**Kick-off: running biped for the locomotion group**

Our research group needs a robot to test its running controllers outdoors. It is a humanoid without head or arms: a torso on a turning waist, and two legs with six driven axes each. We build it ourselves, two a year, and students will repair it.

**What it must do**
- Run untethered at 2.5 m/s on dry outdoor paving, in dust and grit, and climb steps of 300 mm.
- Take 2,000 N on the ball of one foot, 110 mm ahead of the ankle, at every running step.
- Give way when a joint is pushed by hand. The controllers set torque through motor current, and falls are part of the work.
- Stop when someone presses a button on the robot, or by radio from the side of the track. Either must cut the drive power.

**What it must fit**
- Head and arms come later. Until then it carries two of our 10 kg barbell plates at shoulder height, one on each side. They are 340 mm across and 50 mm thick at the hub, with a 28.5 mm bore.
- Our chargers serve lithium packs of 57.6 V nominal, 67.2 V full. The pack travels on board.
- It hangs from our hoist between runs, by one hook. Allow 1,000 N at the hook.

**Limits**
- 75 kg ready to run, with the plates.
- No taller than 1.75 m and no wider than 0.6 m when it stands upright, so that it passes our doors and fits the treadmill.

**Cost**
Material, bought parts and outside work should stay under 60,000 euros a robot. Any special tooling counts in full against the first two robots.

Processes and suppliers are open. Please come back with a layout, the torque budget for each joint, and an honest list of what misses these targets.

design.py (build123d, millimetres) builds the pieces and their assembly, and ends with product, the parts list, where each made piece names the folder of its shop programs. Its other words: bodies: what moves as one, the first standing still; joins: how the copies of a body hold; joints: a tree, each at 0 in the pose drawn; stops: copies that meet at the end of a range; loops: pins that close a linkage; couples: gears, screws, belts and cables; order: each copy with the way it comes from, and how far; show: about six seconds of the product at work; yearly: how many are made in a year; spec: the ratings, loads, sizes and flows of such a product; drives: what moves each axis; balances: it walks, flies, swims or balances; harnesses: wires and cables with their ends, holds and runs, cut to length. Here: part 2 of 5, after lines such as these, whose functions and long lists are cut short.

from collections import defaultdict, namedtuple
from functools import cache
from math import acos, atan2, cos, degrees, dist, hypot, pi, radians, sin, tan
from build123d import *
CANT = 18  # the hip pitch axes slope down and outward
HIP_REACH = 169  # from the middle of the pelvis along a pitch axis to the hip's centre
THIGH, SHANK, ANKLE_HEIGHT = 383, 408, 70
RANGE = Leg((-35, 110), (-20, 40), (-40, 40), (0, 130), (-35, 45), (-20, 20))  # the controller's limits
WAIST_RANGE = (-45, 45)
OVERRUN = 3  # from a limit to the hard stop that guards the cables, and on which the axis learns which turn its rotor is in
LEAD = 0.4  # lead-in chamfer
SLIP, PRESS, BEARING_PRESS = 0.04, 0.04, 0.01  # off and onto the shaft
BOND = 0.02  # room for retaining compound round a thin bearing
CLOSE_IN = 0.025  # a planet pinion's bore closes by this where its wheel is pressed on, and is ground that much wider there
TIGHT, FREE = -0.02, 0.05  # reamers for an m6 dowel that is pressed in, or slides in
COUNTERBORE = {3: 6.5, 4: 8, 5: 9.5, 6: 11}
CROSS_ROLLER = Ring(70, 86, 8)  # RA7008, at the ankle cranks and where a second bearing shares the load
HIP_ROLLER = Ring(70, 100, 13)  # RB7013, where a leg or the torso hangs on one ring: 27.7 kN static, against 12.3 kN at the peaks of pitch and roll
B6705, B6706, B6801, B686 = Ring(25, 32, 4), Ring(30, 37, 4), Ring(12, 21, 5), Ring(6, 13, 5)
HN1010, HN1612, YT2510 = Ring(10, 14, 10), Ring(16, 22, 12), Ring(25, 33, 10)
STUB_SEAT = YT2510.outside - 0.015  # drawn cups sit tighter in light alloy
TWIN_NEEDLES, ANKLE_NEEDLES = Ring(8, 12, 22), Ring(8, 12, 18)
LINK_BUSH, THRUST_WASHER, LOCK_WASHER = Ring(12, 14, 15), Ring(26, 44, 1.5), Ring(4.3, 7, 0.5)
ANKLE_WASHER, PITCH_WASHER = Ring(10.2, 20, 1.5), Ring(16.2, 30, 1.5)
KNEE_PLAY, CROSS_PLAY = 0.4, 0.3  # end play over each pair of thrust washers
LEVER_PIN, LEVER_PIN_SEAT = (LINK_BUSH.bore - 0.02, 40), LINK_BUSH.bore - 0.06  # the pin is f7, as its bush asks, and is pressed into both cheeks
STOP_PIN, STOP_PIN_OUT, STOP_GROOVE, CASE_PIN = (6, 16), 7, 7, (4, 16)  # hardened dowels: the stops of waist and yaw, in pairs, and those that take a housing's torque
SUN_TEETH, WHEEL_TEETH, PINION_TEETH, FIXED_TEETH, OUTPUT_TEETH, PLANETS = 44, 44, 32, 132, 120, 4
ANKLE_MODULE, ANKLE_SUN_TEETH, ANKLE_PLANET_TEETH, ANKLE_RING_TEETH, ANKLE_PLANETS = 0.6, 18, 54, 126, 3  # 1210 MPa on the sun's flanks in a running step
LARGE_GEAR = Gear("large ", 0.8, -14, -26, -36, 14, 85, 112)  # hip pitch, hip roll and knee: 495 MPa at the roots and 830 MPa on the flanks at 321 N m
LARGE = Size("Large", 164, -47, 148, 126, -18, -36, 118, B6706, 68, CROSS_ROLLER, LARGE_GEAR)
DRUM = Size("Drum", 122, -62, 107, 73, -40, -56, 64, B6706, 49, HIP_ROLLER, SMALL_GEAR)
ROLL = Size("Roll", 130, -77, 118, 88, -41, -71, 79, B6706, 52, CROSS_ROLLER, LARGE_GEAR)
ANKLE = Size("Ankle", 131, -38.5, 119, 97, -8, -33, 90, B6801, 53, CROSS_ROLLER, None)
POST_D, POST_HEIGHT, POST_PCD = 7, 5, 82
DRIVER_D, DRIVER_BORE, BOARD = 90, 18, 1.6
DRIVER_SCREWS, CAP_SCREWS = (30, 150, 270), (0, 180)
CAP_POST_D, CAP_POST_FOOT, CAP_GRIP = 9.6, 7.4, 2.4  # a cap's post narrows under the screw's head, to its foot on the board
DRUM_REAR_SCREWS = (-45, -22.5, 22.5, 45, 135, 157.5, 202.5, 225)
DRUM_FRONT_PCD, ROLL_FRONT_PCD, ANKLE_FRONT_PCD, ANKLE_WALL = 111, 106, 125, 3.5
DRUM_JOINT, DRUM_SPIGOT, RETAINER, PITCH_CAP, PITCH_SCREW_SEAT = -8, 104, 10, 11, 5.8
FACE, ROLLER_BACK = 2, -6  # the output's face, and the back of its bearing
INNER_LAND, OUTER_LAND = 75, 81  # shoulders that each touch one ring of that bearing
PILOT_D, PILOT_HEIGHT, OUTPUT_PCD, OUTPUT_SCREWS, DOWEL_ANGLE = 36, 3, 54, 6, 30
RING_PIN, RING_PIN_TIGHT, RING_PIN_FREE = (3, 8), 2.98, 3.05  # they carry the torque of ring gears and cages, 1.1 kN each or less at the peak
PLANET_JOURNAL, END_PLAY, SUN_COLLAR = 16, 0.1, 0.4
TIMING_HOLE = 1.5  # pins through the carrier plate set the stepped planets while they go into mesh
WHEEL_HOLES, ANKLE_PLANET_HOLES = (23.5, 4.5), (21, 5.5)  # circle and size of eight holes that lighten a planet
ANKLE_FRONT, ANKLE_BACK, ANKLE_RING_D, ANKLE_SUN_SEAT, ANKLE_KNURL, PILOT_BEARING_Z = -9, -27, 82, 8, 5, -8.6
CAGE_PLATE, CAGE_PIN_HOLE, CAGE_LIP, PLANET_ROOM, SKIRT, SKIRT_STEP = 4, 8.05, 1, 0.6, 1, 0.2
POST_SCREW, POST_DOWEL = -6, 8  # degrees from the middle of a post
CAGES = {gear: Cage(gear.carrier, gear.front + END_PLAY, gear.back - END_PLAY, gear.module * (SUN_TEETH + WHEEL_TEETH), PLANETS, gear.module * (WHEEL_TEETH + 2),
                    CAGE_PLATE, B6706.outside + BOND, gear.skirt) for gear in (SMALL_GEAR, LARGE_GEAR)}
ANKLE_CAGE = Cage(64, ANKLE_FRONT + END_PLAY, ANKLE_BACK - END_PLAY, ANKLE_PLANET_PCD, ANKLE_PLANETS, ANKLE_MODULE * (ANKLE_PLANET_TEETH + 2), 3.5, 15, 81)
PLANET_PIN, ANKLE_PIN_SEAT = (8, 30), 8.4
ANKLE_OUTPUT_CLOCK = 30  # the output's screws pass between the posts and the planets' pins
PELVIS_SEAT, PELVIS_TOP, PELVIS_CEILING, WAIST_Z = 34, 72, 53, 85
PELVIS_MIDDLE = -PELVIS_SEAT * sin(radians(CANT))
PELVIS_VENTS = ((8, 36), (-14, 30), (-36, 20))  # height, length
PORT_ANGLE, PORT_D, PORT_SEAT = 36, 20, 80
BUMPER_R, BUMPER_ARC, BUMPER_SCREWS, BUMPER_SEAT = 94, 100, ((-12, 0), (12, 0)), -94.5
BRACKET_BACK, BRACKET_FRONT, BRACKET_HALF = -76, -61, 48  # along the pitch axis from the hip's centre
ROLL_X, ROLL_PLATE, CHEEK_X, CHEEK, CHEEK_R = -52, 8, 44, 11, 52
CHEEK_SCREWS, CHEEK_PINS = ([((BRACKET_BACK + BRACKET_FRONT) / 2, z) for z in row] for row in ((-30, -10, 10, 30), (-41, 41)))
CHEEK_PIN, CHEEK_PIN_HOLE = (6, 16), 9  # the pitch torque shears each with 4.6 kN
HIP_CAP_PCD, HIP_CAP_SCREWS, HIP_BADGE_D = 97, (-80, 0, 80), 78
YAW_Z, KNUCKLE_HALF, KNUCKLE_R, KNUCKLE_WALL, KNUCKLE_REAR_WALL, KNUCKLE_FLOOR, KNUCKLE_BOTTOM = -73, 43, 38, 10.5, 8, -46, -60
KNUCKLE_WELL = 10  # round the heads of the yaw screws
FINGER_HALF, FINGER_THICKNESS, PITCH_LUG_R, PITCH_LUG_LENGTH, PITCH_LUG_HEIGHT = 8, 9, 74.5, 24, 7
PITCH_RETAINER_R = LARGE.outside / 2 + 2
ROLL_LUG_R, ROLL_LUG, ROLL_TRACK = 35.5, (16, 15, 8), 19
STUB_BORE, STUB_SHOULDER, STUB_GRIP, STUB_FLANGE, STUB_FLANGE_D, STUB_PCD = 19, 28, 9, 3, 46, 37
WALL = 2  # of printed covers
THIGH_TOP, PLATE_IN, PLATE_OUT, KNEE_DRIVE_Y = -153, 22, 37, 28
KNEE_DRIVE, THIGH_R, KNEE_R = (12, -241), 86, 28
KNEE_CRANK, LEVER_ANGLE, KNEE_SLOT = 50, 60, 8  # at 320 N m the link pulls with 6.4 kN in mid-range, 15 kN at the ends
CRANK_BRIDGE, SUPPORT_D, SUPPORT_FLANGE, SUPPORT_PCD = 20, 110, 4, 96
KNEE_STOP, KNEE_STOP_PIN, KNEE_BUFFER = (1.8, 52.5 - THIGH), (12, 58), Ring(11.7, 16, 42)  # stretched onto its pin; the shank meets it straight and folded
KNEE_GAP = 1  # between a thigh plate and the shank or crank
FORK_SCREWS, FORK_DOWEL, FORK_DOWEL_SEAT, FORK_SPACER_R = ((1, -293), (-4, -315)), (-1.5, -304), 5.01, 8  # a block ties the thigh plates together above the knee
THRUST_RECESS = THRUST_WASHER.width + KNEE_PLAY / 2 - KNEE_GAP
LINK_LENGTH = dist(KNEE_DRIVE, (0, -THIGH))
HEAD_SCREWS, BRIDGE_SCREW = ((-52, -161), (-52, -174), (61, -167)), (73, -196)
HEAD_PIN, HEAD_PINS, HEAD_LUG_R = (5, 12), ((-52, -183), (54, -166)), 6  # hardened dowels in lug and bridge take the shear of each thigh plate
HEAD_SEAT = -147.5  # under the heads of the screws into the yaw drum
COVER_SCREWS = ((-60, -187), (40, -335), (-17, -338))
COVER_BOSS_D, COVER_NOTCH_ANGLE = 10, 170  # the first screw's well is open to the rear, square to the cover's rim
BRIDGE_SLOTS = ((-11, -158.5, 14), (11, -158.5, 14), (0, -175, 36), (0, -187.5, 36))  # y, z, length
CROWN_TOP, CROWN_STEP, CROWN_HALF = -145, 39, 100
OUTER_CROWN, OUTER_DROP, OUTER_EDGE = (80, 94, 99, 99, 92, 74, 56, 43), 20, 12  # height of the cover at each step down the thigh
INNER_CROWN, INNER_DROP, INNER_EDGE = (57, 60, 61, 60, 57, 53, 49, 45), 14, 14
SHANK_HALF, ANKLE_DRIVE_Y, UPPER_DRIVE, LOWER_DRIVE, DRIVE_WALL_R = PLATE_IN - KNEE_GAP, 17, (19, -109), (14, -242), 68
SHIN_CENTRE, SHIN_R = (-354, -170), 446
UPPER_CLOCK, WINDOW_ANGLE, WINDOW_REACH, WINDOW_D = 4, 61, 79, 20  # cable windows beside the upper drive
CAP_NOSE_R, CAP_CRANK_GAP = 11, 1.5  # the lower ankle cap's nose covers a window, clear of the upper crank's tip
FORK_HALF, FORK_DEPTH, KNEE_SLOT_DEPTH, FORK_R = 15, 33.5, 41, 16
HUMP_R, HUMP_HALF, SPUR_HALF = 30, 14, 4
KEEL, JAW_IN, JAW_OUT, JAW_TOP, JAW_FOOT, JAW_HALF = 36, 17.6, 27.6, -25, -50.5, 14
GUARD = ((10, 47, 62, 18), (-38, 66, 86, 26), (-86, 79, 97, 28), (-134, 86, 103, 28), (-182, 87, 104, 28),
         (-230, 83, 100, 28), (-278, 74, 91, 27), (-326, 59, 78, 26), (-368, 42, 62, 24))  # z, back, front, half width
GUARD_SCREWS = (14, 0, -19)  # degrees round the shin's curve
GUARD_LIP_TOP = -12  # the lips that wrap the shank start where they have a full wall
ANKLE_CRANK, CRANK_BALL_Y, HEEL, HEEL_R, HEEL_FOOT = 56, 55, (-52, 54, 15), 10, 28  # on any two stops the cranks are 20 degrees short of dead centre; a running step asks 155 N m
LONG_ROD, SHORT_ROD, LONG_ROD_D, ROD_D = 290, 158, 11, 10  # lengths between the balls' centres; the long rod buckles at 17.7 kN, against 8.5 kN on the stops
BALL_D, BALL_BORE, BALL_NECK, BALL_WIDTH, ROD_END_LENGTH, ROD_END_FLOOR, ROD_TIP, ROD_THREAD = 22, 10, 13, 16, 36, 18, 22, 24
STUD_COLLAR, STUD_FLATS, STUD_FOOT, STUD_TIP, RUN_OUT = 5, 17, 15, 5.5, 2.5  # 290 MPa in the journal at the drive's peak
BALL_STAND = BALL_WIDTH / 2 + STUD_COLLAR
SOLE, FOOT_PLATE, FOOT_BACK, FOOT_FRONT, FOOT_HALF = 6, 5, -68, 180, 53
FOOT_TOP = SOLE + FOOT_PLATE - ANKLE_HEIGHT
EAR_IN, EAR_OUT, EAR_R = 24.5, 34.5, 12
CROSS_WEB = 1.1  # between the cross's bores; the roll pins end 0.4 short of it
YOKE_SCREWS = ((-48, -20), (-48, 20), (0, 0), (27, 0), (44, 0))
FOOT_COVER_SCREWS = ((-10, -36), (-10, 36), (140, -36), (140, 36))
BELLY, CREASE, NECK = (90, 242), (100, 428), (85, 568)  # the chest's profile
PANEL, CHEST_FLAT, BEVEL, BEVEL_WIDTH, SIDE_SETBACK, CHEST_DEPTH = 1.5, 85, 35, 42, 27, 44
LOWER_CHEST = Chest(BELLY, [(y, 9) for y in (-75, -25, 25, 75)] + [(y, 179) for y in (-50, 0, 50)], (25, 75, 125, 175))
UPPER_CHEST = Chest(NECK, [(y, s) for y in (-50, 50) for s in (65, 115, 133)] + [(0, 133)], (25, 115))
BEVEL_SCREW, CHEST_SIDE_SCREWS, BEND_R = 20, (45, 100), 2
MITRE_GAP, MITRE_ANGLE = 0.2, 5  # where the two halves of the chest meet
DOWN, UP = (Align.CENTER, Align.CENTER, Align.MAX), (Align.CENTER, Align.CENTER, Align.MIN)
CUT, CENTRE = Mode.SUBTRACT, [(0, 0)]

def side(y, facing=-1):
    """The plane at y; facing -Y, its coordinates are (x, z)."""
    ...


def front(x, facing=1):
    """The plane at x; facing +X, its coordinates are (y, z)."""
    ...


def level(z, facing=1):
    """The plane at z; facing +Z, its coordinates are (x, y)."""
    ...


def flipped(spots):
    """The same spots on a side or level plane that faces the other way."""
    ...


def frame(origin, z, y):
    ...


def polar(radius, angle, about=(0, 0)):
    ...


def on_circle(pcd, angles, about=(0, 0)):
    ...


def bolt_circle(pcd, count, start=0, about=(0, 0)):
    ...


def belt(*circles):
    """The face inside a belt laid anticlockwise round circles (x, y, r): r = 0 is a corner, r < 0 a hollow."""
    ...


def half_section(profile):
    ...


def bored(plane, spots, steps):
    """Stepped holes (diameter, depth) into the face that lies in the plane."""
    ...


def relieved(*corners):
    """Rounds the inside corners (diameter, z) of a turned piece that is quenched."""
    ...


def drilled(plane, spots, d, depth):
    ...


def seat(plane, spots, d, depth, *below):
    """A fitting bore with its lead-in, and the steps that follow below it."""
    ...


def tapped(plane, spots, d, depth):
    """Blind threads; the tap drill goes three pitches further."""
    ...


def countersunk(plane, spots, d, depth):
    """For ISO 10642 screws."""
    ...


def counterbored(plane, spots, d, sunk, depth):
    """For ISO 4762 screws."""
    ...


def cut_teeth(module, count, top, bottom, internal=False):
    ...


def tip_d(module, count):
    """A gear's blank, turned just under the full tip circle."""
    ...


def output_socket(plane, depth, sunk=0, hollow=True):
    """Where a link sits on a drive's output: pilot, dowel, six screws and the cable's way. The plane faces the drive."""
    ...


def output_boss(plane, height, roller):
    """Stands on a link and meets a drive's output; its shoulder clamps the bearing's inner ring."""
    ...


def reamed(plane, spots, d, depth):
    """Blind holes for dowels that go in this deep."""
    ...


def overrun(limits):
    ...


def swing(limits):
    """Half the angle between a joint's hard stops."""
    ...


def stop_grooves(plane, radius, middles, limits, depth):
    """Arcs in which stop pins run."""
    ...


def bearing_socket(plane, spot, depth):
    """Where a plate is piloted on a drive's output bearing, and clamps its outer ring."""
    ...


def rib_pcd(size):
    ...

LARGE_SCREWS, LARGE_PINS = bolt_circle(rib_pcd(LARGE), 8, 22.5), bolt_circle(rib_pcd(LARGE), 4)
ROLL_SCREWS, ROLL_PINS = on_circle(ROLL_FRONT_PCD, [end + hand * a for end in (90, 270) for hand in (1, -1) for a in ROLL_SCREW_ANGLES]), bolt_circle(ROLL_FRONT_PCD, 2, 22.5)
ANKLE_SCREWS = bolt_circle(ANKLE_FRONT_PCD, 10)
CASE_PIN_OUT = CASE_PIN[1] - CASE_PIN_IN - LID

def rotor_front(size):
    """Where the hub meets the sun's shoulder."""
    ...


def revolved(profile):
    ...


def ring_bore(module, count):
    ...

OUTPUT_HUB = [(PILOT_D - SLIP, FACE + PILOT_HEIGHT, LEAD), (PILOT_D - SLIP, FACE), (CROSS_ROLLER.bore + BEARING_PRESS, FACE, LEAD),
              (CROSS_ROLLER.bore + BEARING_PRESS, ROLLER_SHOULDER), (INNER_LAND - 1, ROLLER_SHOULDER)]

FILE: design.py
def pinion_profile(gear):
    tip, journal, bore = tip_d(gear.module, PINION_TEETH), PLANET_JOURNAL + PRESS, TWIN_NEEDLES.outside
    return [(bore, gear.front, LEAD), (tip, gear.front), (tip, gear.step), (journal, gear.step), (journal, gear.back, LEAD),
            (bore + CLOSE_IN, gear.back), (bore + CLOSE_IN, gear.step), (bore, gear.step)]


def make_planet_pinion(gear):
    with BuildPart() as piece:
        revolve(half_section(pinion_profile(gear)), Axis.Z)
        relieved((PLANET_JOURNAL + PRESS, gear.step))
        cut_teeth(gear.module, PINION_TEETH, gear.front, gear.step)
    return piece.part


def wheel_profile(gear):
    tip = tip_d(gear.module, WHEEL_TEETH)
    return [(PLANET_JOURNAL, gear.step, 0.5), (tip, gear.step), (tip, gear.back), (PLANET_JOURNAL, gear.back)]


def lightened(holes, top, bottom):
    drilled(level(top), bolt_circle(holes[0], 8, 22.5), holes[1], top - bottom)


def make_planet_wheel(gear):
    """Pressed and bonded onto its pinion in a jig that keeps one tooth of each in line, a quarter turn from the timing hole."""
    with BuildPart() as piece:
        revolve(half_section(wheel_profile(gear)), Axis.Z)
        if gear is LARGE_GEAR:
            lightened(WHEEL_HOLES, gear.step, gear.back)
        cut_teeth(gear.module, WHEEL_TEETH, gear.step, gear.back)
        drilled(level(gear.back, -1), flipped([(0, gear.timing)]), TIMING_HOLE, 2)
    return piece.part


def on_posts(cage, angle):
    """A spot on each post, as seen from the rear."""
    return bolt_circle(cage.outside - 9, cage.count, 180 / cage.count + angle)


def add_posts(cage):
    """They fill the room between the planets, so that the cage doesn't wind up; each takes a screw and a dowel."""
    with BuildSketch(level(cage.floor), mode=Mode.PRIVATE) as posts:
        Circle(cage.outside / 2)
        Circle(cage.pins / 2 - 2, mode=CUT)
        with PolarLocations(cage.pins / 2, cage.count):
            Circle(cage.wheel / 2 + PLANET_ROOM, mode=CUT)
    extrude(posts.sketch, cage.floor - cage.top, dir=(0, 0, -1))
    tapped(level(cage.top, -1), on_posts(cage, POST_SCREW), 4, 10)
    reamed(level(cage.top, -1), on_posts(cage, POST_DOWEL), RING_PIN_TIGHT, RING_PIN[1] - cage.plate)


def make_carrier(gear):
    """It slides over its bearing until the lip meets the outer ring."""
    cage = CAGES[gear]
    lip = B6705.outside - 2.5
    with BuildPart() as piece:
        with Locations(level(cage.floor)):
            Cylinder(cage.outside / 2, CAGE_PLATE, align=UP)
        add_posts(cage)
        seat(level(cage.floor + CAGE_PLATE), CENTRE, B6705.outside + BOND, CAGE_PLATE - CAGE_LIP, (lip, CAGE_PLATE - CAGE_LIP), (lip, CAGE_PLATE))
        seat(level(cage.floor, -1), bolt_circle(cage.pins, cage.count), TWIN_NEEDLES.bore, CAGE_PLATE)
    return piece.part


def carrier_plate(cage):
    """Closes the cage, and is bonded to the planets' pins; its skirt runs close over the ring gear and keeps the grease from the motor."""
    back = level(cage.top - cage.plate, -1)
    with BuildPart() as piece:
        with Locations(level(cage.top)):
            Cylinder(cage.outside / 2 + 1, cage.plate, align=DOWN)
        with Locations(level(cage.top - SKIRT_STEP)):
            Cylinder(cage.skirt / 2, SKIRT, align=DOWN)
        seat(back, CENTRE, cage.bore, cage.plate)
        drilled(back, bolt_circle(cage.pins, cage.count), CAGE_PIN_HOLE, cage.plate)
        drilled(back, on_posts(cage, POST_DOWEL), RING_PIN[0] + BOND, cage.plate)
        countersunk(back, on_posts(cage, POST_SCREW), 4, cage.plate)
    return piece.part


def make_carrier_plate(gear):
    """The rotor's front bearing finds its own place in the plain bore."""
    cage = CAGES[gear]
    with BuildPart() as piece:
        add(carrier_plate(cage))
        with PolarLocations(cage.pins / 2, PLANETS), Locations((0, gear.timing, cage.top)):
            Cylinder(TIMING_HOLE / 2, cage.plate, align=DOWN, mode=CUT)
    return piece.part


# ======== The one-stage planetary, 8:1, of the ankle drive ========

ANKLE_RING_BORE, ANKLE_SUN_TIP = ring_bore(ANKLE_MODULE, ANKLE_RING_TEETH), tip_d(ANKLE_MODULE, ANKLE_SUN_TEETH)
SUN_PILOT, SUN_PILOT_END = B686.bore - BOND, PILOT_BEARING_Z + B686.width
ANKLE_RING = [(ANKLE_RING_BORE, ANKLE_FRONT), (ANKLE_RING_D + 2 * PRESS, ANKLE_FRONT, LEAD), (ANKLE_RING_D + 2 * PRESS, ANKLE_BACK), (ANKLE_RING_BORE, ANKLE_BACK)]
ANKLE_SUN = [(0, SUN_PILOT_END), (SUN_PILOT, SUN_PILOT_END, LEAD), (SUN_PILOT, ANKLE_FRONT), (ANKLE_SUN_TIP, ANKLE_FRONT), (ANKLE_SUN_TIP, rotor_front(ANKLE)),
             (ANKLE_SUN_SEAT + 0.03, rotor_front(ANKLE)), (ANKLE_SUN_SEAT + 0.03, ANKLE.rear - 2.5, LEAD), (0, ANKLE.rear - 2.5)]
ANKLE_PLANET = [(ANKLE_NEEDLES.outside, ANKLE_FRONT, LEAD), (tip_d(ANKLE_MODULE, ANKLE_PLANET_TEETH), ANKLE_FRONT), (tip_d(ANKLE_MODULE, ANKLE_PLANET_TEETH), ANKLE_BACK), (ANKLE_NEEDLES.outside, ANKLE_BACK)]


def ankle_carrier_profile(back):
    return [(0, FACE + PILOT_HEIGHT), *OUTPUT_HUB, (INNER_LAND - 1, -7), (ANKLE_CAGE.outside, -7), (ANKLE_CAGE.outside, back), (0, back)]


def make_ankle_carrier():
    floor, depth = level(ANKLE_CAGE.floor, -1), SUN_PILOT_END - ANKLE_CAGE.floor
    with BuildPart() as piece:
        revolve(half_section(ankle_carrier_profile(ANKLE_CAGE.floor)), Axis.Z)
        add_posts(ANKLE_CAGE)
        seat(floor, CENTRE, B686.outside + BOND, depth, (B686.outside - 3, depth), (B686.outside - 3, depth + 0.4))
        seat(floor, bolt_circle(ANKLE_CAGE.pins, ANKLE_CAGE.count), ANKLE_NEEDLES.bore, ANKLE_PIN_SEAT)
        drilled(level(FACE), bolt_circle(OUTPUT_PCD, OUTPUT_SCREWS, ANKLE_OUTPUT_CLOCK), 6, FACE - ANKLE_CAGE.floor)
        reamed(level(FACE), on_circle(OUTPUT_PCD, [DOWEL_ANGLE + ANKLE_OUTPUT_CLOCK]), 5, 7)
    return piece.part


def make_ankle_carrier_plate():
    return carrier_plate(ANKLE_CAGE)


def make_ankle_ring():
    with BuildPart() as piece:
        revolve(half_section(ANKLE_RING), Axis.Z)
        cut_teeth(ANKLE_MODULE, ANKLE_RING_TEETH, ANKLE_FRONT, ANKLE_BACK, internal=True)
    return piece.part


def make_ankle_sun():
    """Borne on both sides of its teeth: the pilot runs in the carrier, and the shank has a straight knurl, which bites into the rotor hub."""
    with BuildPart() as piece:
        revolve(half_section(ANKLE_SUN), Axis.Z)
        cut_teeth(ANKLE_MODULE, ANKLE_SUN_TEETH, ANKLE_FRONT, rotor_front(ANKLE))
    return piece.part


def make_ankle_planet():
    with BuildPart() as piece:
        revolve(half_section(ANKLE_PLANET), Axis.Z)
        lightened(ANKLE_PLANET_HOLES, ANKLE_FRONT, ANKLE_BACK)
        cut_teeth(ANKLE_MODULE, ANKLE_PLANET_TEETH, ANKLE_FRONT, ANKLE_BACK)
    return piece.part


# ======== Pelvis and hips ========

def pitch_seat(hand, reach=PELVIS_SEAT):
    """On the pitch axis of the left (1) or right (-1) hip: Z outward, Y to the rear."""
    outward = Vector(0, hand * cos(radians(CANT)), -sin(radians(CANT)))
    return frame(outward * reach, outward, (-1, 0, 0))


WAIST_DRIVE = frame((0, 0, WAIST_Z), (0, 0, -1), (1, 0, 0))
KEY_WAYS = on_circle(OUTPUT_PCD, (30, 150, 210, 330))  # to the waist screws
PORT = Pos(0, 0, PELVIS_MIDDLE) * Rot(Y=90 - PORT_ANGLE) * Pos(0, 0, PORT_SEAT)
PITCH_OUTPUT = frame((0, PELVIS_SEAT - LARGE.rear - HIP_REACH, 0), (0, 1, 0), (-1, 0, 0))  # in the hip bracket
ROLL_DRIVE = frame((ROLL_X, 0, 0), (1, 0, 0), (0, 0, 1))
YAW_DRIVE = frame((0, 0, YAW_Z), (0, 0, 1), (-1, 0, 0))
YAW_STOP = degrees(acos((2 * KNUCKLE_R + STOP_PIN[0]) / DRUM_FRONT_PCD))  # the drum's pins meet the knuckle's sides


def facing_output(drive):
    return Plane(drive * level(FACE, -1).location)


def make_pelvis():
    radius = LARGE.outside / 2
    with BuildPart() as piece:
        with BuildSketch(side(0)):
            add(belt((0, PELVIS_MIDDLE, radius), (41, PELVIS_TOP, 0), (-41, PELVIS_TOP, 0)))  # sharp top edges
            add(belt((-12, -13, 60), (12, -13, 60), (18, 0, 52), (29, PELVIS_CEILING - 9, 9), (-29, PELVIS_CEILING - 9, 9), (-18, 0, 52)), mode=CUT)
        extrude(amount=radius, both=True)
        for hand in (1, -1):
            split(bisect_by=Plane(pitch_seat(hand)), keep=Keep.BOTTOM)
        for hand in (1, -1):
            thin = [spot for spot in LARGE_SCREWS if (pitch_seat(hand) * Pos(*spot)).position.Z < -60]  # these meet in the middle
            tapped(Plane(pitch_seat(hand)), [spot for spot in LARGE_SCREWS if spot not in thin], 4, 8.5)
            tapped(Plane(pitch_seat(hand)), thin, 4, 8.5 + hand * 0.2)
            reamed(Plane(pitch_seat(hand)), LARGE_PINS, CASE_PIN[0] + FREE, CASE_PIN_OUT)
        output_boss(facing_output(WAIST_DRIVE), WAIST_Z - FACE - PELVIS_TOP, HIP_ROLLER)
        stop_grooves(level(WAIST_Z - RETAINER), DRUM_FRONT_PCD / 2, (0, 180), WAIST_RANGE, STOP_PIN_OUT + 0.5)
        output_socket(facing_output(WAIST_DRIVE), WAIST_Z - FACE - PELVIS_CEILING)
        drilled(level(-40), KEY_WAYS, 7, 60)
        with BuildSketch(front(radius)):
            for z, length in PELVIS_VENTS:
                with Locations((0, z)):
                    SlotOverall(length, 8.5)
        extrude(amount=-20, mode=CUT)
        bored(Plane(PORT), CENTRE, [(28, -8), (28, 0), (PORT_D, 0), (PORT_D, 18)])
        tapped(level(PELVIS_MIDDLE - radius, -1), BUMPER_SCREWS, 3, 8)
    return piece.part


def make_pelvis_bumper():
    """Lies under both pitch housings, and takes the knock when the robot sits down."""
    with BuildPart() as piece:
        with BuildSketch(Plane(pitch_seat(1, 0) * Rot(Z=-BUMPER_ARC / 2) * Plane.XZ.location)):
            inner = LARGE.outside / 2 + 0.5
            add(belt((inner, 20, 0), (BUMPER_R, 20, 0), (BUMPER_R - 4, 42, 4), (BUMPER_R + 2, 53, -5), (BUMPER_R - 5, 66, 5), (inner, 74, 0)))
        revolve(axis=Axis(pitch_seat(1, 0)), revolution_arc=BUMPER_ARC)
        split(bisect_by=side(0), keep=Keep.BOTTOM)
        mirror(about=Plane.XZ)
        with Locations(side(0)), Locations((0, PELVIS_MIDDLE)):
            Cylinder(LARGE.outside / 2, 40, mode=CUT)
        counterbored(level(BUMPER_SEAT - 10, -1), BUMPER_SCREWS, 3, 10, 16)
    return piece.part


def make_hip_bracket():
    """Y lies along the pitch axis. Turned over, the same piece serves the right hip."""
    with BuildPart() as piece:
        with BuildSketch(front(ROLL_X)):
            add(belt((0, 0, DRUM.outside / 2), (BRACKET_BACK + 4, BRACKET_HALF - 4, 4), (BRACKET_BACK + 4, 4 - BRACKET_HALF, 4)))
        extrude(amount=CHEEK_X - ROLL_X)
        with Locations((ROLL_X + ROLL_PLATE, BRACKET_FRONT, 0)):
            Box(100, 140, 140, align=(Align.MIN, Align.MIN, Align.CENTER), mode=CUT)
        socket = facing_output(PITCH_OUTPUT)
        output_boss(socket, BRACKET_BACK - socket.origin.Y, HIP_ROLLER)
        output_socket(socket, BRACKET_FRONT - socket.origin.Y)
        bearing_socket(front(ROLL_X, -1), (0, 0), ROLL_PLATE)
        countersunk(front(ROLL_X + ROLL_PLATE), ROLL_SCREWS, 4, ROLL_PLATE)
        drilled(front(ROLL_X + ROLL_PLATE), ROLL_PINS, 5 + FREE, ROLL_PLATE)
        with BuildSketch(side(BRACKET_BACK)):  # the finger that meets the retainer's lugs
            flank = [(ROLL_X, FINGER_HALF + 22, 0), (ROLL_X - 20, FINGER_HALF + 20, -20), (0.5 - PITCH_RETAINER_R, FINGER_HALF, 0)]
            add(belt(*flank, *[(x, -z, r) for x, z, r in reversed(flank)], (0, 0, 0)))
            Circle(-ROLL_X - 1, mode=CUT)
        extrude(amount=-FINGER_THICKNESS)
        tapped(front(CHEEK_X), CHEEK_SCREWS, 5, 11)
        bored(front(CHEEK_X), CHEEK_PINS, [(CHEEK_PIN[0], 0), (CHEEK_PIN[0], CHEEK_PIN_HOLE), (0, CHEEK_PIN_HOLE + 1)])
    return piece.part


def stub_socket(plane, spot, sunk):
    """For a stub pin, whose flange lies sunk under the face."""
    bored(plane, [spot], [(STUB_FLANGE_D + 1, 0), (STUB_FLANGE_D + 1, sunk)])
    seat(plane.offset(-sunk), [spot], STUB_SHOULDER, STUB_GRIP)
    drilled(plane.offset(-sunk), bolt_circle(STUB_PCD, 4, 45, spot), 3, STUB_GRIP)


def roll_track():
    """The groove in which the knuckle's lug swings; its ends lie flat on the lug's flanks."""
    ends = [Rot(Z=CANT - 90 + angle) * Pos(0, beyond * ROLL_LUG[1] / 2) for beyond, angle in zip((-1, 1), overrun(RANGE.hip_roll))]
    flanks = [[tuple((end * Pos(reach, 0)).position)[:2] for reach in (ROLL_LUG_R / 2, 2 * ROLL_LUG_R)] for end in ends]
    with BuildSketch(mode=Mode.PRIVATE) as track:
        Polygon(*flanks[0], *reversed(flanks[1]), align=None)
        Circle(ROLL_LUG_R + ROLL_TRACK / 2, mode=Mode.INTERSECT)
        Circle(ROLL_LUG_R - ROLL_TRACK / 2, mode=CUT)
        fillet(track.vertices(), 3.2)
    return track.sketch


def make_hip_cheek():
    face = front(CHEEK_X + CHEEK)
    with BuildPart() as piece:
        with BuildSketch(front(CHEEK_X)):
            add(belt((0, 0, CHEEK_R), (BRACKET_BACK + 4, BRACKET_HALF - 4, 4), (BRACKET_BACK + 4, 4 - BRACKET_HALF, 4)))
        extrude(amount=CHEEK)
        stub_socket(face, (0, 0), STUB_FLANGE)
        counterbored(face, CHEEK_SCREWS, 5, 4, CHEEK)
        seat(front(CHEEK_X, -1), [(-y, z) for y, z in CHEEK_PINS], CHEEK_PIN[0] + 0.05, CHEEK)
        drilled(face, on_circle(HIP_CAP_PCD, HIP_CAP_SCREWS), 3, CHEEK)
        with BuildSketch(front(CHEEK_X)):
            add(roll_track())
            mirror(about=Plane.XZ)  # for the other hip
            with Locations((-45, 0)):  # pocket
                RectangleRounded(30, 80, 7)
        extrude(amount=ROLL_LUG[2] - 0.5, mode=CUT)
    return piece.part


def make_hip_cap():
    """Stands on the cheek's face: a round boss, and a rim that wraps the cheek's outer end."""
    rim = 2 * (CHEEK_R + 4)
    with BuildPart() as piece:
        revolve(half_section([(0, 0), (2 * CHEEK_R + 1, 0), (2 * CHEEK_R + 1, -CHEEK), (rim, -CHEEK), (rim, 5), (0, 5)]), Axis.Z)
        fillet(piece.edges().sort_by(Axis.Z)[-1], 4.5)
        split(bisect_by=front(-30))
        Box(rim, rim, CHEEK, align=(Align.MAX, Align.CENTER, Align.MAX), mode=CUT)
        revolve(half_section([(0, 0), (HIP_BADGE_D + 3, 0), (HIP_BADGE_D, 11, 2), (0, 11)]), Axis.Z)
        Cylinder(HIP_BADGE_D / 2 - 4, 8, align=UP, mode=CUT)
        counterbored(level(5), on_circle(HIP_CAP_PCD, HIP_CAP_SCREWS), 3, 3, 5)
    return piece.part


def make_hip_knuckle():
    """Joins the roll output, behind, to the yaw output, below; the cables cross in its middle."""
    rear = KNUCKLE_REAR_WALL - KNUCKLE_HALF
    with BuildPart() as piece:
        with BuildSketch(front(0)):
            add(belt((0, 0, KNUCKLE_R), (-KNUCKLE_R, KNUCKLE_BOTTOM, 0), (KNUCKLE_R, KNUCKLE_BOTTOM, 0)))
        extrude(amount=KNUCKLE_HALF, both=True)
        with Locations((rear, 0, KNUCKLE_FLOOR)):
            Box(KNUCKLE_HALF - KNUCKLE_WALL - rear, 100, 100, align=(Align.MIN, Align.CENTER, Align.MIN), mode=CUT)
        for drive, size, height, depth in ((ROLL_DRIVE, ROLL, -KNUCKLE_HALF - ROLL_X, rear - ROLL_X), (YAW_DRIVE, DRUM, KNUCKLE_BOTTOM - YAW_Z, KNUCKLE_FLOOR - YAW_Z)):
            output_boss(facing_output(drive), height - FACE, size.roller)
            output_socket(facing_output(drive), depth - FACE)
        seat(front(KNUCKLE_HALF), CENTRE, STUB_SEAT, KNUCKLE_WALL)
        drilled(front(KNUCKLE_HALF), bolt_circle(OUTPUT_PCD, OUTPUT_SCREWS), 11, KNUCKLE_WALL)  # ways to the roll screws
        with BuildSketch(level(KNUCKLE_FLOOR)):
            add(belt(*[(*spot, 10.5) for spot in bolt_circle(OUTPUT_PCD - 10, OUTPUT_SCREWS, 30)]))
        extrude(amount=-KNUCKLE_WELL, mode=CUT)
        with BuildSketch(front(KNUCKLE_HALF)), Locations((0, -ROLL_LUG_R)):
            RectangleRounded(*ROLL_LUG[:2], 2, rotation=90)
        extrude(amount=ROLL_LUG[2])
    return piece.part


STUB_PIN = [(STUB_BORE, -YT2510.width, 1), (YT2510.bore, -YT2510.width, LEAD), (YT2510.bore, KNEE_GAP), (STUB_SHOULDER - SLIP, KNEE_GAP, LEAD), (STUB_SHOULDER - SLIP, STUB_GRIP),
            (STUB_FLANGE_D, STUB_GRIP), (STUB_FLANGE_D, STUB_GRIP + STUB_FLANGE), (STUB_BORE, STUB_GRIP + STUB_FLANGE, 1)]


def make_stub_pin():
    """Hollow pivot of the knees, their cranks and the hips' front bearings; needles run on its hardened journal."""
    with BuildPart() as piece:
        revolve(half_section(STUB_PIN), Axis.Z)
        relieved((YT2510.bore, KNEE_GAP), (STUB_SHOULDER - SLIP, STUB_GRIP))
        countersunk(level(STUB_GRIP + STUB_FLANGE), bolt_circle(STUB_PCD, 4, 45), 3, STUB_FLANGE)
    return piece.part


def driver_cap(outline, height, edge):
    """Covers a driver. It stands on the rear plate, Z pointing away from it; two posts bear on the board."""
    posts, board = on_circle(POST_PCD, CAP_SCREWS), POST_HEIGHT + BOARD
    post = revolved([(0, board), (CAP_POST_FOOT, board), (CAP_POST_D, board + CAP_GRIP), (CAP_POST_D, height - 1), (0, height - 1)])
    with BuildPart() as piece:
        for inset in (0, WALL):
            with BuildPart(mode=CUT if inset else Mode.ADD) as skin:
                with BuildSketch():
                    if len(outline) == 1:
                        Circle(outline[0][2] - inset)
                    else:
                        add(belt(*[(x, y, r - inset) for x, y, r in outline]))
                extrude(amount=height - inset)
                fillet(skin.edges().group_by(Axis.Z)[-1], edge - inset)
        with Locations(*posts):
            add(post)
        counterbored(level(height), posts, 3, height - board - CAP_GRIP, height)
    return piece.part


def make_roll_cap():
    return driver_cap([(0, 0, ROLL.outside / 2 - 1)], 29, 12)


# ======== Thigh ========

def thigh_outline(inset=0, corner=0):
    top, half = THIGH_TOP - corner, DRUM.outside / 2 - corner
    bulge = (*KNEE_DRIVE, THIGH_R - inset)
    return belt((half, top, corner - inset), (-half, top, corner - inset), bulge, (-52, -333, -25 - inset), (0, -THIGH, KNEE_R - inset), bulge)


def make_thigh_head():
    """A ring under the yaw drum, with a slotted bridge in front and a lug behind that space the thigh plates."""
    top, radius = YAW_Z + DRUM.rear, DRUM.outside / 2
    with BuildPart() as piece:
        with Locations(level(top)):
            Cylinder(radius + 1.5, top - THIGH_TOP, align=DOWN)
        with BuildSketch(side(0)):
            add(belt((radius + 1.5, THIGH_TOP, 0), (45, THIGH_TOP, 0), (45, THIGH_TOP - 8, 0), (68, -199, 4), (84, -200, 3)))
            add(belt((-46, THIGH_TOP, 0), (-58, THIGH_TOP, 0), (*HEAD_PINS[0], HEAD_LUG_R)))
        extrude(amount=PLATE_IN, both=True)
        drilled(level(top), CENTRE, DRUM.stator - 2, 15.5)
        with BuildSketch(level(top)):  # room for the yaw driver's plugs and leads
            add(belt((33, 24, 9), (0, 38, 9), (-35, 24, 9), (-35, -24, 9), (0, -38, 9), (33, -24, 9)))
        extrude(amount=THIGH_TOP - top, mode=CUT)
        counterbored(level(THIGH_TOP, -1), on_circle(rib_pcd(DRUM), [a + 90 for a in DRUM_REAR_SCREWS]), 4, HEAD_SEAT - THIGH_TOP, top - THIGH_TOP)
        reamed(level(top), bolt_circle(rib_pcd(DRUM), 2), CASE_PIN[0] + FREE, CASE_PIN_OUT)
        for facing, seen in ((1, flipped), (-1, list)):
            tapped(side(facing * PLATE_IN, facing), seen([*HEAD_SCREWS, BRIDGE_SCREW]), 5, 11)
            reamed(side(facing * PLATE_IN, facing), seen(HEAD_PINS), HEAD_PIN[0] + TIGHT, HEAD_PIN[1] / 2)
        with BuildSketch(front(100)):
            for y, z, length in BRIDGE_SLOTS:
                with Locations((y, z)):
                    SlotOverall(length, 8.8)
        extrude(amount=-60, mode=CUT)
    return piece.part


@cache
def make_thigh_plate_left():
    """The left plate of either thigh; the knee drive sits in the pocket of the outer one, the crank's support in that of the inner."""
    outer, floor = side(PLATE_OUT, 1), side(KNEE_DRIVE_Y, 1)
    centre, knee = flipped([KNEE_DRIVE, (0, -THIGH)])
    with BuildPart() as piece:
        with BuildSketch(side(PLATE_OUT)):
            add(thigh_outline())
            with Locations((-31, THIGH_TOP)):  # cable notch
                SlotOverall(28, 24, rotation=90, mode=CUT)
        extrude(amount=PLATE_OUT - PLATE_IN)
        drilled(outer, [centre], LARGE.outside + 1, PLATE_OUT - KNEE_DRIVE_Y)
        stub_socket(outer, knee, PLATE_OUT - SHANK_HALF - STUB_GRIP)
        bearing_socket(floor, centre, KNEE_DRIVE_Y - PLATE_IN)
        drilled(floor, [(centre[0] + u, centre[1] + v) for u, v in LARGE_SCREWS], 4, KNEE_DRIVE_Y - PLATE_IN)
        drilled(floor, bolt_circle(SUPPORT_PCD, 4, 22.5, centre), 4, KNEE_DRIVE_Y - PLATE_IN)
        drilled(floor, [(centre[0] + u, centre[1] + v) for u, v in LARGE_PINS], CASE_PIN[0] + FREE, KNEE_DRIVE_Y - PLATE_IN)
        drilled(floor, on_circle(122, (0, 45, 180, 225, 270), centre), 24, KNEE_DRIVE_Y - PLATE_IN)
        drilled(floor, flipped([FORK_DOWEL]), 5 + FREE, KNEE_DRIVE_Y - PLATE_IN)
        reamed(side(PLATE_IN), HEAD_PINS, HEAD_PIN[0] + FREE, HEAD_PIN[1] / 2)
        countersunk(outer, flipped(HEAD_SCREWS), 5, PLATE_OUT - PLATE_IN)
        countersunk(floor, flipped([BRIDGE_SCREW, *FORK_SCREWS]), 5, KNEE_DRIVE_Y - PLATE_IN)
        tapped(outer, flipped(COVER_SCREWS), 3, 8)
        seat(side(PLATE_IN), [KNEE_STOP], KNEE_STOP_PIN[0] + 0.1, KNEE_STOP_PIN[1] / 2 - PLATE_IN)
        countersunk(outer, flipped([KNEE_STOP]), 5, PLATE_OUT - PLATE_IN)
    return piece.part

def make_fork_spacer():
    with BuildPart() as piece:
        with BuildSketch(side(0)):
            add(belt(*[(x, z, FORK_SPACER_R) for x, z in FORK_SCREWS]))
        extrude(amount=PLATE_IN, both=True)
        for facing, seen in ((1, flipped), (-1, list)):
            tapped(side(facing * PLATE_IN, facing), seen(FORK_SCREWS), 5, 11)
            reamed(side(facing * PLATE_IN, facing), seen([FORK_DOWEL]), FORK_DOWEL_SEAT, 6)
    return piece.part


KNEE_TIE = [(0, KNEE_STOP_PIN[1] / 2), (KNEE_STOP_PIN[0], KNEE_STOP_PIN[1] / 2, LEAD), (KNEE_STOP_PIN[0], -KNEE_STOP_PIN[1] / 2, LEAD), (0, -KNEE_STOP_PIN[1] / 2)]


def make_knee_stop_pin():
    """Screwed to the floors of its seats in both thigh plates, it also keeps the fork from opening."""
    with BuildPart() as piece:
        revolve(half_section(KNEE_TIE), Axis.Z)
        for facing in (1, -1):
            tapped(level(facing * KNEE_STOP_PIN[1] / 2, facing), CENTRE, 5, 10)
    return piece.part


def mirrored(left):
    with BuildPart() as piece:
        add(left)
        mirror(about=Plane.XZ, mode=Mode.REPLACE)
    return piece.part


def make_thigh_plate_right():
    return mirrored(make_thigh_plate_left())


def cover_body(heights, drop, edge, inset):
    """The thigh's outline under a face that is crowned both ways."""
    x = KNEE_DRIVE[0]
    with BuildPart(mode=Mode.PRIVATE) as body:
        for k, height in enumerate(heights):
            with BuildSketch(level(CROWN_TOP - k * CROWN_STEP)):
                with BuildLine():
                    crown = ThreePointArc((x + CROWN_HALF, height - inset - drop), (x, height - inset), (x - CROWN_HALF, height - inset - drop))
                    Polyline(crown @ 1, (x - CROWN_HALF, 0), (x + CROWN_HALF, 0), crown @ 0)
                make_face()
        loft()
        with BuildSketch(side(10)):
            add(thigh_outline(inset + 0.3, 16))
        extrude(amount=-CROWN_HALF, mode=Mode.INTERSECT)
        fillet(body.faces().filter_by(GeomType.BSPLINE)[0].edges(), edge - inset)
        split(bisect_by=side(PLATE_OUT - inset, 1))
    return body.part


def cover_notch(floor, width):
    """From the rear screw out through the rim."""
    with BuildSketch(side(floor), mode=Mode.PRIVATE) as sketch, Locations(Pos(*COVER_SCREWS[0]) * Rot(Z=COVER_NOTCH_ANGLE)):
        Rectangle(width, width, align=(Align.MIN, Align.CENTER))
    extrude(sketch.sketch, CROWN_HALF, dir=(0, 1, 0), mode=CUT)


@cache
def thigh_cover(heights, drop, edge, vents=()):
    with BuildPart() as piece:
        add(cover_body(heights, drop, edge, 0))
        with BuildPart(mode=CUT):
            add(cover_body(heights, drop, edge, WALL))
            drilled(side(0), COVER_SCREWS, COVER_BOSS_D, 120)  # what stays of the room here are the screws' bosses
            cover_notch(0, COVER_BOSS_D)
        counterbored(side(PLATE_OUT + 72, 1), flipped(COVER_SCREWS), 3, 70, 72)
        cover_notch(PLATE_OUT + WALL, COUNTERBORE[3])
        if vents:
            with BuildSketch(front(70)), Locations(*[(y, KNEE_DRIVE[1] - 20) for y in vents]):
                SlotOverall(60, 3.5, rotation=90)
            extrude(amount=40, mode=CUT)
    return piece.part


def make_outer_cover_left():
    return thigh_cover(OUTER_CROWN, OUTER_DROP, OUTER_EDGE, vents=(48, 58, 68))


def make_outer_cover_right():
    return mirrored(make_outer_cover_left())


def make_inner_cover_right():
    return thigh_cover(INNER_CROWN, INNER_DROP, INNER_EDGE)


def make_inner_cover_left():
    return mirrored(make_inner_cover_right())


def knee_crank(hand):
    """A fork round the link, between its drive's output and a second bearing; the arm lies along X."""
    slot, top = KNEE_DRIVE_Y - KNEE_SLOT, KNEE_DRIVE_Y + SHANK_HALF
    with BuildPart() as piece:
        with Locations(level(FACE)):
            Cylinder(INNER_LAND / 2, 5, align=UP)
        with BuildSketch(level(top)):
            add(belt((0, 0, INNER_LAND / 2), (KNEE_CRANK, 0, 13)))
        extrude(amount=FACE + 5 - top)
        with Locations((0, hand * (CRANK_BRIDGE - INNER_LAND / 2), KNEE_DRIVE_Y)):
            Box(3 * KNEE_CRANK, INNER_LAND, 2 * KNEE_SLOT, mode=CUT)
        output_socket(level(FACE, -1), slot - FACE, sunk=8)
        drilled(level(top), bolt_circle(OUTPUT_PCD, OUTPUT_SCREWS), 11, top - slot)  # ways to the screws
        seat(level(top), CENTRE, STUB_SEAT, SHANK_HALF)
        seat(level(top), [(KNEE_CRANK, 0)], LEVER_PIN_SEAT, top)
    return piece.part


def make_knee_crank_left():
    return knee_crank(1)


def make_knee_crank_right():
    return knee_crank(-1)


SUPPORT_SEAT = KNEE_DRIVE_Y - SHANK_HALF
SUPPORT_TOP = SUPPORT_SEAT + SUPPORT_FLANGE
CRANK_SUPPORT = [(STUB_SHOULDER, KNEE_GAP), (STUB_FLANGE_D, KNEE_GAP), (STUB_FLANGE_D, SUPPORT_SEAT - 1.8), (CROSS_ROLLER.outside, SUPPORT_SEAT - 1.8, LEAD),
                 (CROSS_ROLLER.outside, SUPPORT_SEAT), (SUPPORT_D, SUPPORT_SEAT), (SUPPORT_D, SUPPORT_TOP, LEAD), (STUB_FLANGE_D + 1, SUPPORT_TOP),
                 (STUB_FLANGE_D + 1, STUB_GRIP), (STUB_SHOULDER, STUB_GRIP, LEAD)]


def make_crank_support():
    """Holds the stub pin at the crank's free side; with it off, a key reaches the drive's output screws"""
    with BuildPart() as piece:
        revolve(half_section(CRANK_SUPPORT), Axis.Z)
        drilled(level(STUB_GRIP), bolt_circle(STUB_PCD, 4, 45), 3, STUB_GRIP)
        countersunk(level(SUPPORT_TOP), bolt_circle(SUPPORT_PCD, 4), 4, SUPPORT_FLANGE)
    return piece.part


def make_knee_link():
    half, eyes = KNEE_SLOT - 0.1, [(0, 0), (LINK_LENGTH, 0)]
    with BuildPart() as piece:
        with BuildSketch():
            add(belt((0, 0, 13), (30, -37, -30), (LINK_LENGTH - 30, -37, -30), (LINK_LENGTH, 0, 13), (LINK_LENGTH - 30, 37, -30), (30, 37, -30)))
        extrude(amount=half, both=True)
        seat(level(half), eyes, LINK_BUSH.outside, 2 * half)
    return piece.part


# ======== Shank, ankle and foot ========

LEVER = polar(KNEE_CRANK, LEVER_ANGLE)
WINDOWS = [polar(WINDOW_REACH, UPPER_CLOCK + way * WINDOW_ANGLE, UPPER_DRIVE) for way in (1, -1)]
LOWER_CLOCK = degrees(atan2(WINDOWS[1][1] - LOWER_DRIVE[1], WINDOWS[1][0] - LOWER_DRIVE[0]))


def ankle_seats(hand):
    """The upper drive's output faces the other leg, the lower one's faces out."""
    return [frame((x, way * ANKLE_DRIVE_Y, z), (0, way, 0), (cos(radians(clock)), 0, sin(radians(clock))))
            for (x, z), way, clock in ((UPPER_DRIVE, -hand, UPPER_CLOCK), (LOWER_DRIVE, hand, LOWER_CLOCK))]


def on_shin(angle, height=0):
    return Pos(SHIN_CENTRE[0], 0, SHIN_CENTRE[1]) * Rot(Y=90 - angle) * Pos(0, 0, SHIN_R + height)


def shank_outline(heel=((-61, -349, -60),)):
    return belt((*LEVER, 13), (0, 0, 25), (*UPPER_DRIVE, DRIVE_WALL_R), (*LOWER_DRIVE, DRIVE_WALL_R), *heel,
                (0, -SHANK, FORK_R), (34, -360, 15), (*SHIN_CENTRE, SHIN_R), (44, -25, 25))


def toes_down(x, z):
    """Where a spot of the foot lies in the shank, with the foot on that stop."""
    spot = (Pos(0, 0, -SHANK) * Rot(Y=overrun(RANGE.ankle_pitch)[1]) * Pos(x, 0, z)).position
    return spot.X, spot.Z


@cache
def make_shank_left():
    with BuildPart() as piece:
        with BuildSketch(side(0)):
            add(shank_outline())
        extrude(amount=SHANK_HALF, both=True)
        with BuildSketch(side(0)):  # the spur
            add(shank_outline([(-80, -336, -60), (*toes_down(HEEL[0] - HEEL_R, HUMP_R), 0), (*toes_down(HEEL[0] + HEEL_R + 1, HUMP_R - 6.5), -6.5)]))
        extrude(amount=SPUR_HALF, both=True)
        drilled(side(-SHANK_HALF), WINDOWS, WINDOW_D, 2 * SHANK_HALF)
        with BuildSketch(front(0)):  # slot for the knee link, and fork for the ankle cross
            with Locations((0, 60 - KNEE_SLOT_DEPTH)):
                RectangleRounded(2 * KNEE_SLOT, 120, 6.5)
            with Locations((0, -SHANK)):
                RectangleRounded(2 * FORK_HALF, 2 * FORK_DEPTH, 6.5)
        extrude(amount=100, both=True, mode=CUT)
        web = SHANK_HALF - ANKLE_DRIVE_Y
        for drive in ankle_seats(1):
            drilled(Plane(drive), CENTRE, ANKLE.outside + 0.2, 2 * SHANK_HALF)
            bearing_socket(Plane(drive * Rot(X=180)), (0, 0), web)
            countersunk(Plane(drive).offset(web), ANKLE_SCREWS, 4, web)
        for facing in (1, -1):
            drilled(side(facing * SHANK_HALF, facing), CENTRE, THRUST_WASHER.outside + 0.2, THRUST_RECESS)
            seat(side(facing * (SHANK_HALF - THRUST_RECESS), facing), CENTRE, STUB_SEAT, SHANK_HALF)
            with BuildSketch(side(facing * SHANK_HALF)):
                add(belt((4, -319, 6.5), (12, -358, 6.5), (38, -358, 6.5), (61, -303, 6.5), (*LOWER_DRIVE, -DRIVE_WALL_R - 1)))
                add(belt((-41, -162, 6.5), (-42, -188, 6.5), (-24, -174, 6.5)))
            extrude(amount=facing * 19, mode=CUT)
        seat(side(-SHANK_HALF), [LEVER], LEVER_PIN_SEAT, 2 * SHANK_HALF)
        seat(side(-SHANK_HALF), [(0, -SHANK)], HN1612.bore + TIGHT, 2 * SHANK_HALF)
        for angle in GUARD_SCREWS:
            tapped(Plane(on_shin(angle)), CENTRE, 3, 5.5)
    return piece.part


def make_shank_right():
    return mirrored(make_shank_left())


def make_shin_guard():
    with BuildPart() as piece:
        for z, back, crown, half in GUARD:
            with BuildSketch(level(z)):
                add(belt((back, -half, 0), (crown - 11, 11 - half, 11), (crown - 11, half - 11, 11), (back, half, 0)))
        loft()
        with BuildSketch(side(0)):
            add(shank_outline())
        extrude(amount=SHANK_HALF + 0.3, both=True, mode=CUT)
        with BuildSketch(side(0)):
            add(shank_outline())
            split(bisect_by=side(GUARD_LIP_TOP, 1))
        extrude(amount=2 * SHANK_HALF, both=True, mode=CUT)
        with BuildSketch(side(0)):  # clear of the cranks and the caps
            with Locations(UPPER_DRIVE, LOWER_DRIVE):
                Circle(DRIVE_WALL_R - 1)
            with Locations(*WINDOWS):
                Circle(WINDOW_D / 2 + 4)
        extrude(amount=2 * SHANK_HALF, both=True, mode=CUT)
        with BuildSketch(side(0)):  # hollow between the screws
            for upper, lower in zip(GUARD_SCREWS, GUARD_SCREWS[1:]):
                SlotArc(Edge.make_three_point_arc(*[polar(SHIN_R, a, SHIN_CENTRE) for a in (upper - 2.5, (upper + lower) / 2, lower + 2.5)]), 17)
        extrude(amount=16, both=True, mode=CUT)
        for angle in GUARD_SCREWS:
            counterbored(Plane(on_shin(angle, 23.5)), CENTRE, 3, 20, 25)
    return piece.part


def make_upper_ankle_cap():
    """Small at the back, where the thigh folds against it."""
    noses = [(*polar(WINDOW_REACH, 90 + way * WINDOW_ANGLE), WINDOW_D / 2 + 3) for way in (-1, 1)]
    return driver_cap([(0, 0, 48), noses[0], (0, 0, ANKLE.outside / 2 - 2), noses[1]], 19, 3)


def make_lower_ankle_cap():
    """Hollow beside its nose, where the upper crank swings past; on both flanks, so that it fits either leg."""
    disc, nose = (0, 0, ANKLE.outside / 2 - 3), (0, dist(LOWER_DRIVE, WINDOWS[1]), CAP_NOSE_R)
    aside = degrees(atan2(UPPER_DRIVE[1] - LOWER_DRIVE[1], UPPER_DRIVE[0] - LOWER_DRIVE[0])) - LOWER_CLOCK
    swing = ANKLE_CRANK + HEEL_R + CAP_CRANK_GAP
    hollows = [(*polar(dist(LOWER_DRIVE, UPPER_DRIVE), 90 + way * aside), -swing) for way in (-1, 1)]
    with BuildPart() as piece:
        add(driver_cap([disc, hollows[0], nose, hollows[1]], 19, 5))
        with Locations((0, -17, 19)):  # 1 mm lower where the long rod passes, with the toes down and the sole rolled
            Box(70, 60, 2, align=(Align.CENTER, Align.MAX, Align.CENTER), mode=CUT)
    return piece.part


def make_ankle_crank():
    """Drawn on its drive's output; the arm lies along X."""
    top, boss = 14, CRANK_BALL_Y - BALL_STAND - ANKLE_DRIVE_Y
    with BuildPart() as piece:
        with Locations(level(FACE)):
            Cylinder(INNER_LAND / 2, 3, align=UP)
        with BuildSketch(level(top)):
            add(belt((0, 0, INNER_LAND / 2), (ANKLE_CRANK, 0, HEEL_R)))
        extrude(amount=FACE + 3 - top)
        with Locations((ANKLE_CRANK, 0, top)):
            Cylinder(HEEL_R, boss - top, align=UP)
        output_socket(level(FACE, -1), top - FACE, sunk=6, hollow=False)
        drilled(level(top), CENTRE, 34, 6)
        bored(level(boss), [(ANKLE_CRANK, 0)], [(BALL_BORE + 0.1, 0), (BALL_BORE + 0.1, RUN_OUT), (BALL_BORE, RUN_OUT), (BALL_BORE, boss)])
    return piece.part


STUD_NECK = BALL_WIDTH / 2 - RUN_OUT
BALL_STUD = [(0, -BALL_STAND - STUD_FOOT), (BALL_BORE, -BALL_STAND - STUD_FOOT, 1), (BALL_BORE, -BALL_STAND), (2 * HEEL_R, -BALL_STAND), (2 * HEEL_R, 3 - BALL_STAND),
             (BALL_NECK, -BALL_WIDTH / 2), (BALL_BORE - BOND, -BALL_WIDTH / 2, LEAD), (BALL_BORE - BOND, STUD_NECK, LEAD), (8, STUD_NECK),
             (8, BALL_WIDTH / 2 + STUD_TIP, 0.8), (0, BALL_WIDTH / 2 + STUD_TIP)]


def make_ball_stud():
    """M10 into crank or heel, tight on its collar; the ball sits on a plain journal, under an M8 nut. z = 0 is the ball's centre."""
    with BuildPart() as piece:
        revolve(half_section(BALL_STUD), Axis.Z)
        Box(STUD_FLATS, 100, 100, mode=Mode.INTERSECT)
    return piece.part


def rod_profile(length, d):
    """Between ball centres at z = 0 and z = length; M8 at both ends."""
    end = [(0, ROD_TIP), (8, ROD_TIP, 1), (8, ROD_TIP + ROD_THREAD), (d, ROD_TIP + ROD_THREAD + 1)]
    return end + [(p[0], length - p[1], *p[2:]) for p in reversed(end)]


def make_long_rod():
    return revolved(rod_profile(LONG_ROD, LONG_ROD_D))


def make_short_rod():
    return revolved(rod_profile(SHORT_ROD, ROD_D))


def make_ankle_cross():
    """Runs between four thrust washers. Each flank of its keel stands upright when the foot has rolled to that stop."""
    long, wide = (half - ANKLE_WASHER.width - CROSS_PLAY / 2 for half in (EAR_IN, FORK_HALF))
    hub, end, stop = PITCH_WASHER.outside / 2, ANKLE_WASHER.outside / 2, radians(swing(RANGE.ankle_roll))
    tip, root = (JAW_IN - KEEL * sin(stop)) / cos(stop), (wide * cos(stop) - JAW_IN) / sin(stop)
    half = [(JAW_HALF - 3, -KEEL, 0), (JAW_HALF + 2.5, -end - 5.5, -5.5), (long, -end, 0), (long, end, 0)]
    with BuildPart() as piece:
        with BuildSketch(side(0)):
            add(belt(*half, (0, 0, hub), *[(-x, z, r) for x, z, r in reversed(half)]))
        extrude(amount=wide, both=True)
        with BuildSketch(front(0)):
            Polygon((tip, -KEEL), (wide, root), (wide, 2 * hub), (-wide, 2 * hub), (-wide, root), (-tip, -KEEL), align=None)
        extrude(amount=long, both=True, mode=Mode.INTERSECT)
        for facing in (1, -1):
            seat(side(facing * wide, facing), CENTRE, HN1612.outside, wide)
            seat(front(facing * long, facing), CENTRE, HN1010.outside, long - HN1612.outside / 2 - CROSS_WEB)
    return piece.part


def make_foot_yoke():
    """Two ears and two jaws for the cross, and a wall at the heel for the rods' balls."""
    x, half, z, base = HEEL[0], HEEL[1] - BALL_STAND, HEEL[2], -KEEL - 2
    nose = [polar(length, RANGE.ankle_pitch[0] - OVERRUN, (EAR_OUT - 0.3, EAR_R)) for length in (-10, 14)]  # the face that meets the pad
    with BuildPart() as piece:
        with BuildSketch(front(0)):
            add(belt((0, 0, EAR_R), (-EAR_R, FOOT_TOP, 0), (EAR_R, FOOT_TOP, 0)))
        extrude(amount=x)
        with BuildSketch(front(0)):
            flank = [(EAR_R, FOOT_TOP, 0), (EAR_R, base, 0), (19.5, -15.5, -10.5)]  # the waist clears the shank with the toes up and the sole rolled
            add(belt((0, 0, EAR_R), *[(-y, height, r) for y, height, r in reversed(flank)], *flank))
        extrude(amount=56)
        with BuildSketch(side(0)):
            with Locations((0, base + 40)):
                RectangleRounded(2 * EAR_IN, 80, 4.5)
            add(belt((*nose[0], 0), (*nose[1], 0), (nose[1][0] + 10, base + 10, 10), (60, base, 0), (60, 20, 0)))
        extrude(amount=EAR_R, both=True, mode=CUT)
        with BuildSketch(front(0)):
            with Locations((0, (JAW_TOP + JAW_FOOT) / 2)):
                Rectangle(2 * JAW_OUT, JAW_TOP - JAW_FOOT)
            Rectangle(2 * JAW_IN, -2 * base, mode=CUT)
        extrude(amount=JAW_HALF, both=True)
        with BuildSketch(front(x)):
            add(belt((half, z, 0), (-half, z, 0), (-half, z - HEEL_R - 1, 0), (-HEEL_FOOT, -32, -9), (-HEEL_FOOT, FOOT_TOP, 0),
                     (HEEL_FOOT, FOOT_TOP, 0), (HEEL_FOOT, -32, -9), (half, z - HEEL_R - 1, 0)))
        extrude(amount=HEEL_R, both=True)
        with Locations(side(0)), Locations((x, z)):
            Cylinder(HEEL_R, 2 * half)
        with BuildSketch(front(x)):
            Circle(HUMP_R)
            Rectangle(2 * HUMP_HALF, 2 * HUMP_R, mode=Mode.INTERSECT)
        extrude(amount=HEEL_R, both=True)
        with BuildSketch(front(x - HEEL_R)):  # pocket
            add(belt((0, -39, 9), (15.5, -13.5, 6.5), (-15.5, -13.5, 6.5)))
        extrude(amount=14, mode=CUT)
        for facing in (1, -1):
            tapped(side(facing * half, facing), [(x, -facing * z)], BALL_BORE, STUD_FOOT + 1)
            drilled(side(facing * half, facing), [(x, -facing * z)], BALL_BORE + 0.1, RUN_OUT)
        drilled(front(EAR_OUT + 20), CENTRE, HN1010.bore + TIGHT, 2 * EAR_OUT + 20)
        drilled(front(-EAR_OUT), CENTRE, 11, HEEL_R - x - EAR_OUT)  # way in for the rear pin
        tapped(level(FOOT_TOP, -1), YOKE_SCREWS, 5, 9)
    return piece.part


def foot_outline(inset=0, toe=0):
    half = [(FOOT_BACK + 16, FOOT_HALF - 22, 16), (100, FOOT_HALF - 40, 40), (FOOT_FRONT - 16 - toe, FOOT_HALF - 20, 16)]
    return belt(*[(x, -y, r - inset) for x, y, r in half], *[(x, y, r - inset) for x, y, r in reversed(half)])


def make_foot_plate():
    with BuildPart() as piece:
        with BuildSketch(level(FOOT_TOP)):
            add(foot_outline())
        extrude(amount=-FOOT_PLATE)
        with BuildSketch(level(FOOT_TOP)), Locations((58, -17), (58, 17)):  # ribs that carry the push-off past the yoke's nose
            SlotOverall(160, 7)
        extrude(amount=15)
        with Locations((JAW_HALF + 1, 0, JAW_FOOT - 0.5)):  # they pass under the jaws
            Box(3 * JAW_HALF, 2 * JAW_OUT, 15, align=(Align.MAX, Align.CENTER, Align.MIN), mode=CUT)
        countersunk(level(FOOT_TOP - FOOT_PLATE, -1), YOKE_SCREWS, 5, FOOT_PLATE)
        drilled(level(FOOT_TOP), FOOT_COVER_SCREWS, 3, FOOT_PLATE)
    return piece.part


def make_sole():
    with BuildPart() as piece:
        with BuildSketch(level(-ANKLE_HEIGHT)):
            add(foot_outline())
            with Locations(*YOKE_SCREWS):  # a worn sole comes off with its plate
                Circle(6, mode=CUT)
        extrude(amount=SOLE)
    return piece.part


def make_foot_cover():
    height = 21
    with BuildPart() as piece:
        for inset in (0, WALL):
            with BuildPart(mode=CUT if inset else Mode.ADD):
                for rise, tuck, toe in ((0, 1, 0), (13 - inset / 2, 3, 4), (height - inset, 9, 16)):
                    with BuildSketch(level(FOOT_TOP + rise)):
                        add(foot_outline(tuck + inset, toe))
                loft(ruled=True)
                if inset:
                    drilled(level(FOOT_TOP + height), FOOT_COVER_SCREWS, 10, height)
        with BuildSketch(level(FOOT_TOP)):  # the yoke stands through
            with Locations((5, 0)):
                RectangleRounded(105, 2 * EAR_R + 3, 2)
            RectangleRounded(2 * JAW_HALF + 3, 2 * JAW_OUT + 3, 2)
            with Locations((HEEL[0], 0)):
                RectangleRounded(2 * HEEL_R + 3, 2 * HEEL_FOOT + 3, 2)
        extrude(amount=height, mode=CUT)
        counterbored(level(FOOT_TOP + height), FOOT_COVER_SCREWS, 3, height - 3.5, height)
    return piece.part


# ======== Torso ========

def chest_length(chest):
    return dist(CREASE, chest.end)


def chest_place(chest):
    """On a panel's outer face at the crease: Y runs away from the crease, Z points forward."""
    along = Vector(chest.end[0] - CREASE[0], 0, chest.end[1] - CREASE[1]).normalized()
    return frame((CREASE[0], 0, CREASE[1]), Vector(abs(along.Z), 0, -along.X * along.Z / abs(along.Z)), along)


def on_bevel(hand):
    """On a bevel's outer face, in the line of its screws."""
    return Pos(hand * CHEST_FLAT, 0, 0) * Rot(Y=hand * BEVEL) * Pos(hand * BEVEL_SCREW, 0, 0)


def chest_side_screws():
    places = [(chest_place(chest) * Pos(0, s, 7 - CHEST_DEPTH)).position for chest in (LOWER_CHEST, UPPER_CHEST) for s in CHEST_SIDE_SCREWS]
    return [(p.X, p.Z) for p in places]


MITRE = Plane((0, MITRE_GAP, 0), (1, 0, 0), (0, *polar(1, MITRE_ANGLE)))


def chest_section(depth):
    """The face of a panel, moved in by depth."""
    bend = CHEST_FLAT - depth * tan(radians(BEVEL / 2))
    tip = polar(BEVEL_WIDTH - CHEST_FLAT + bend, -BEVEL, (bend, -depth))
    return [tip, (bend, -depth), (-bend, -depth), (-tip[0], tip[1])]
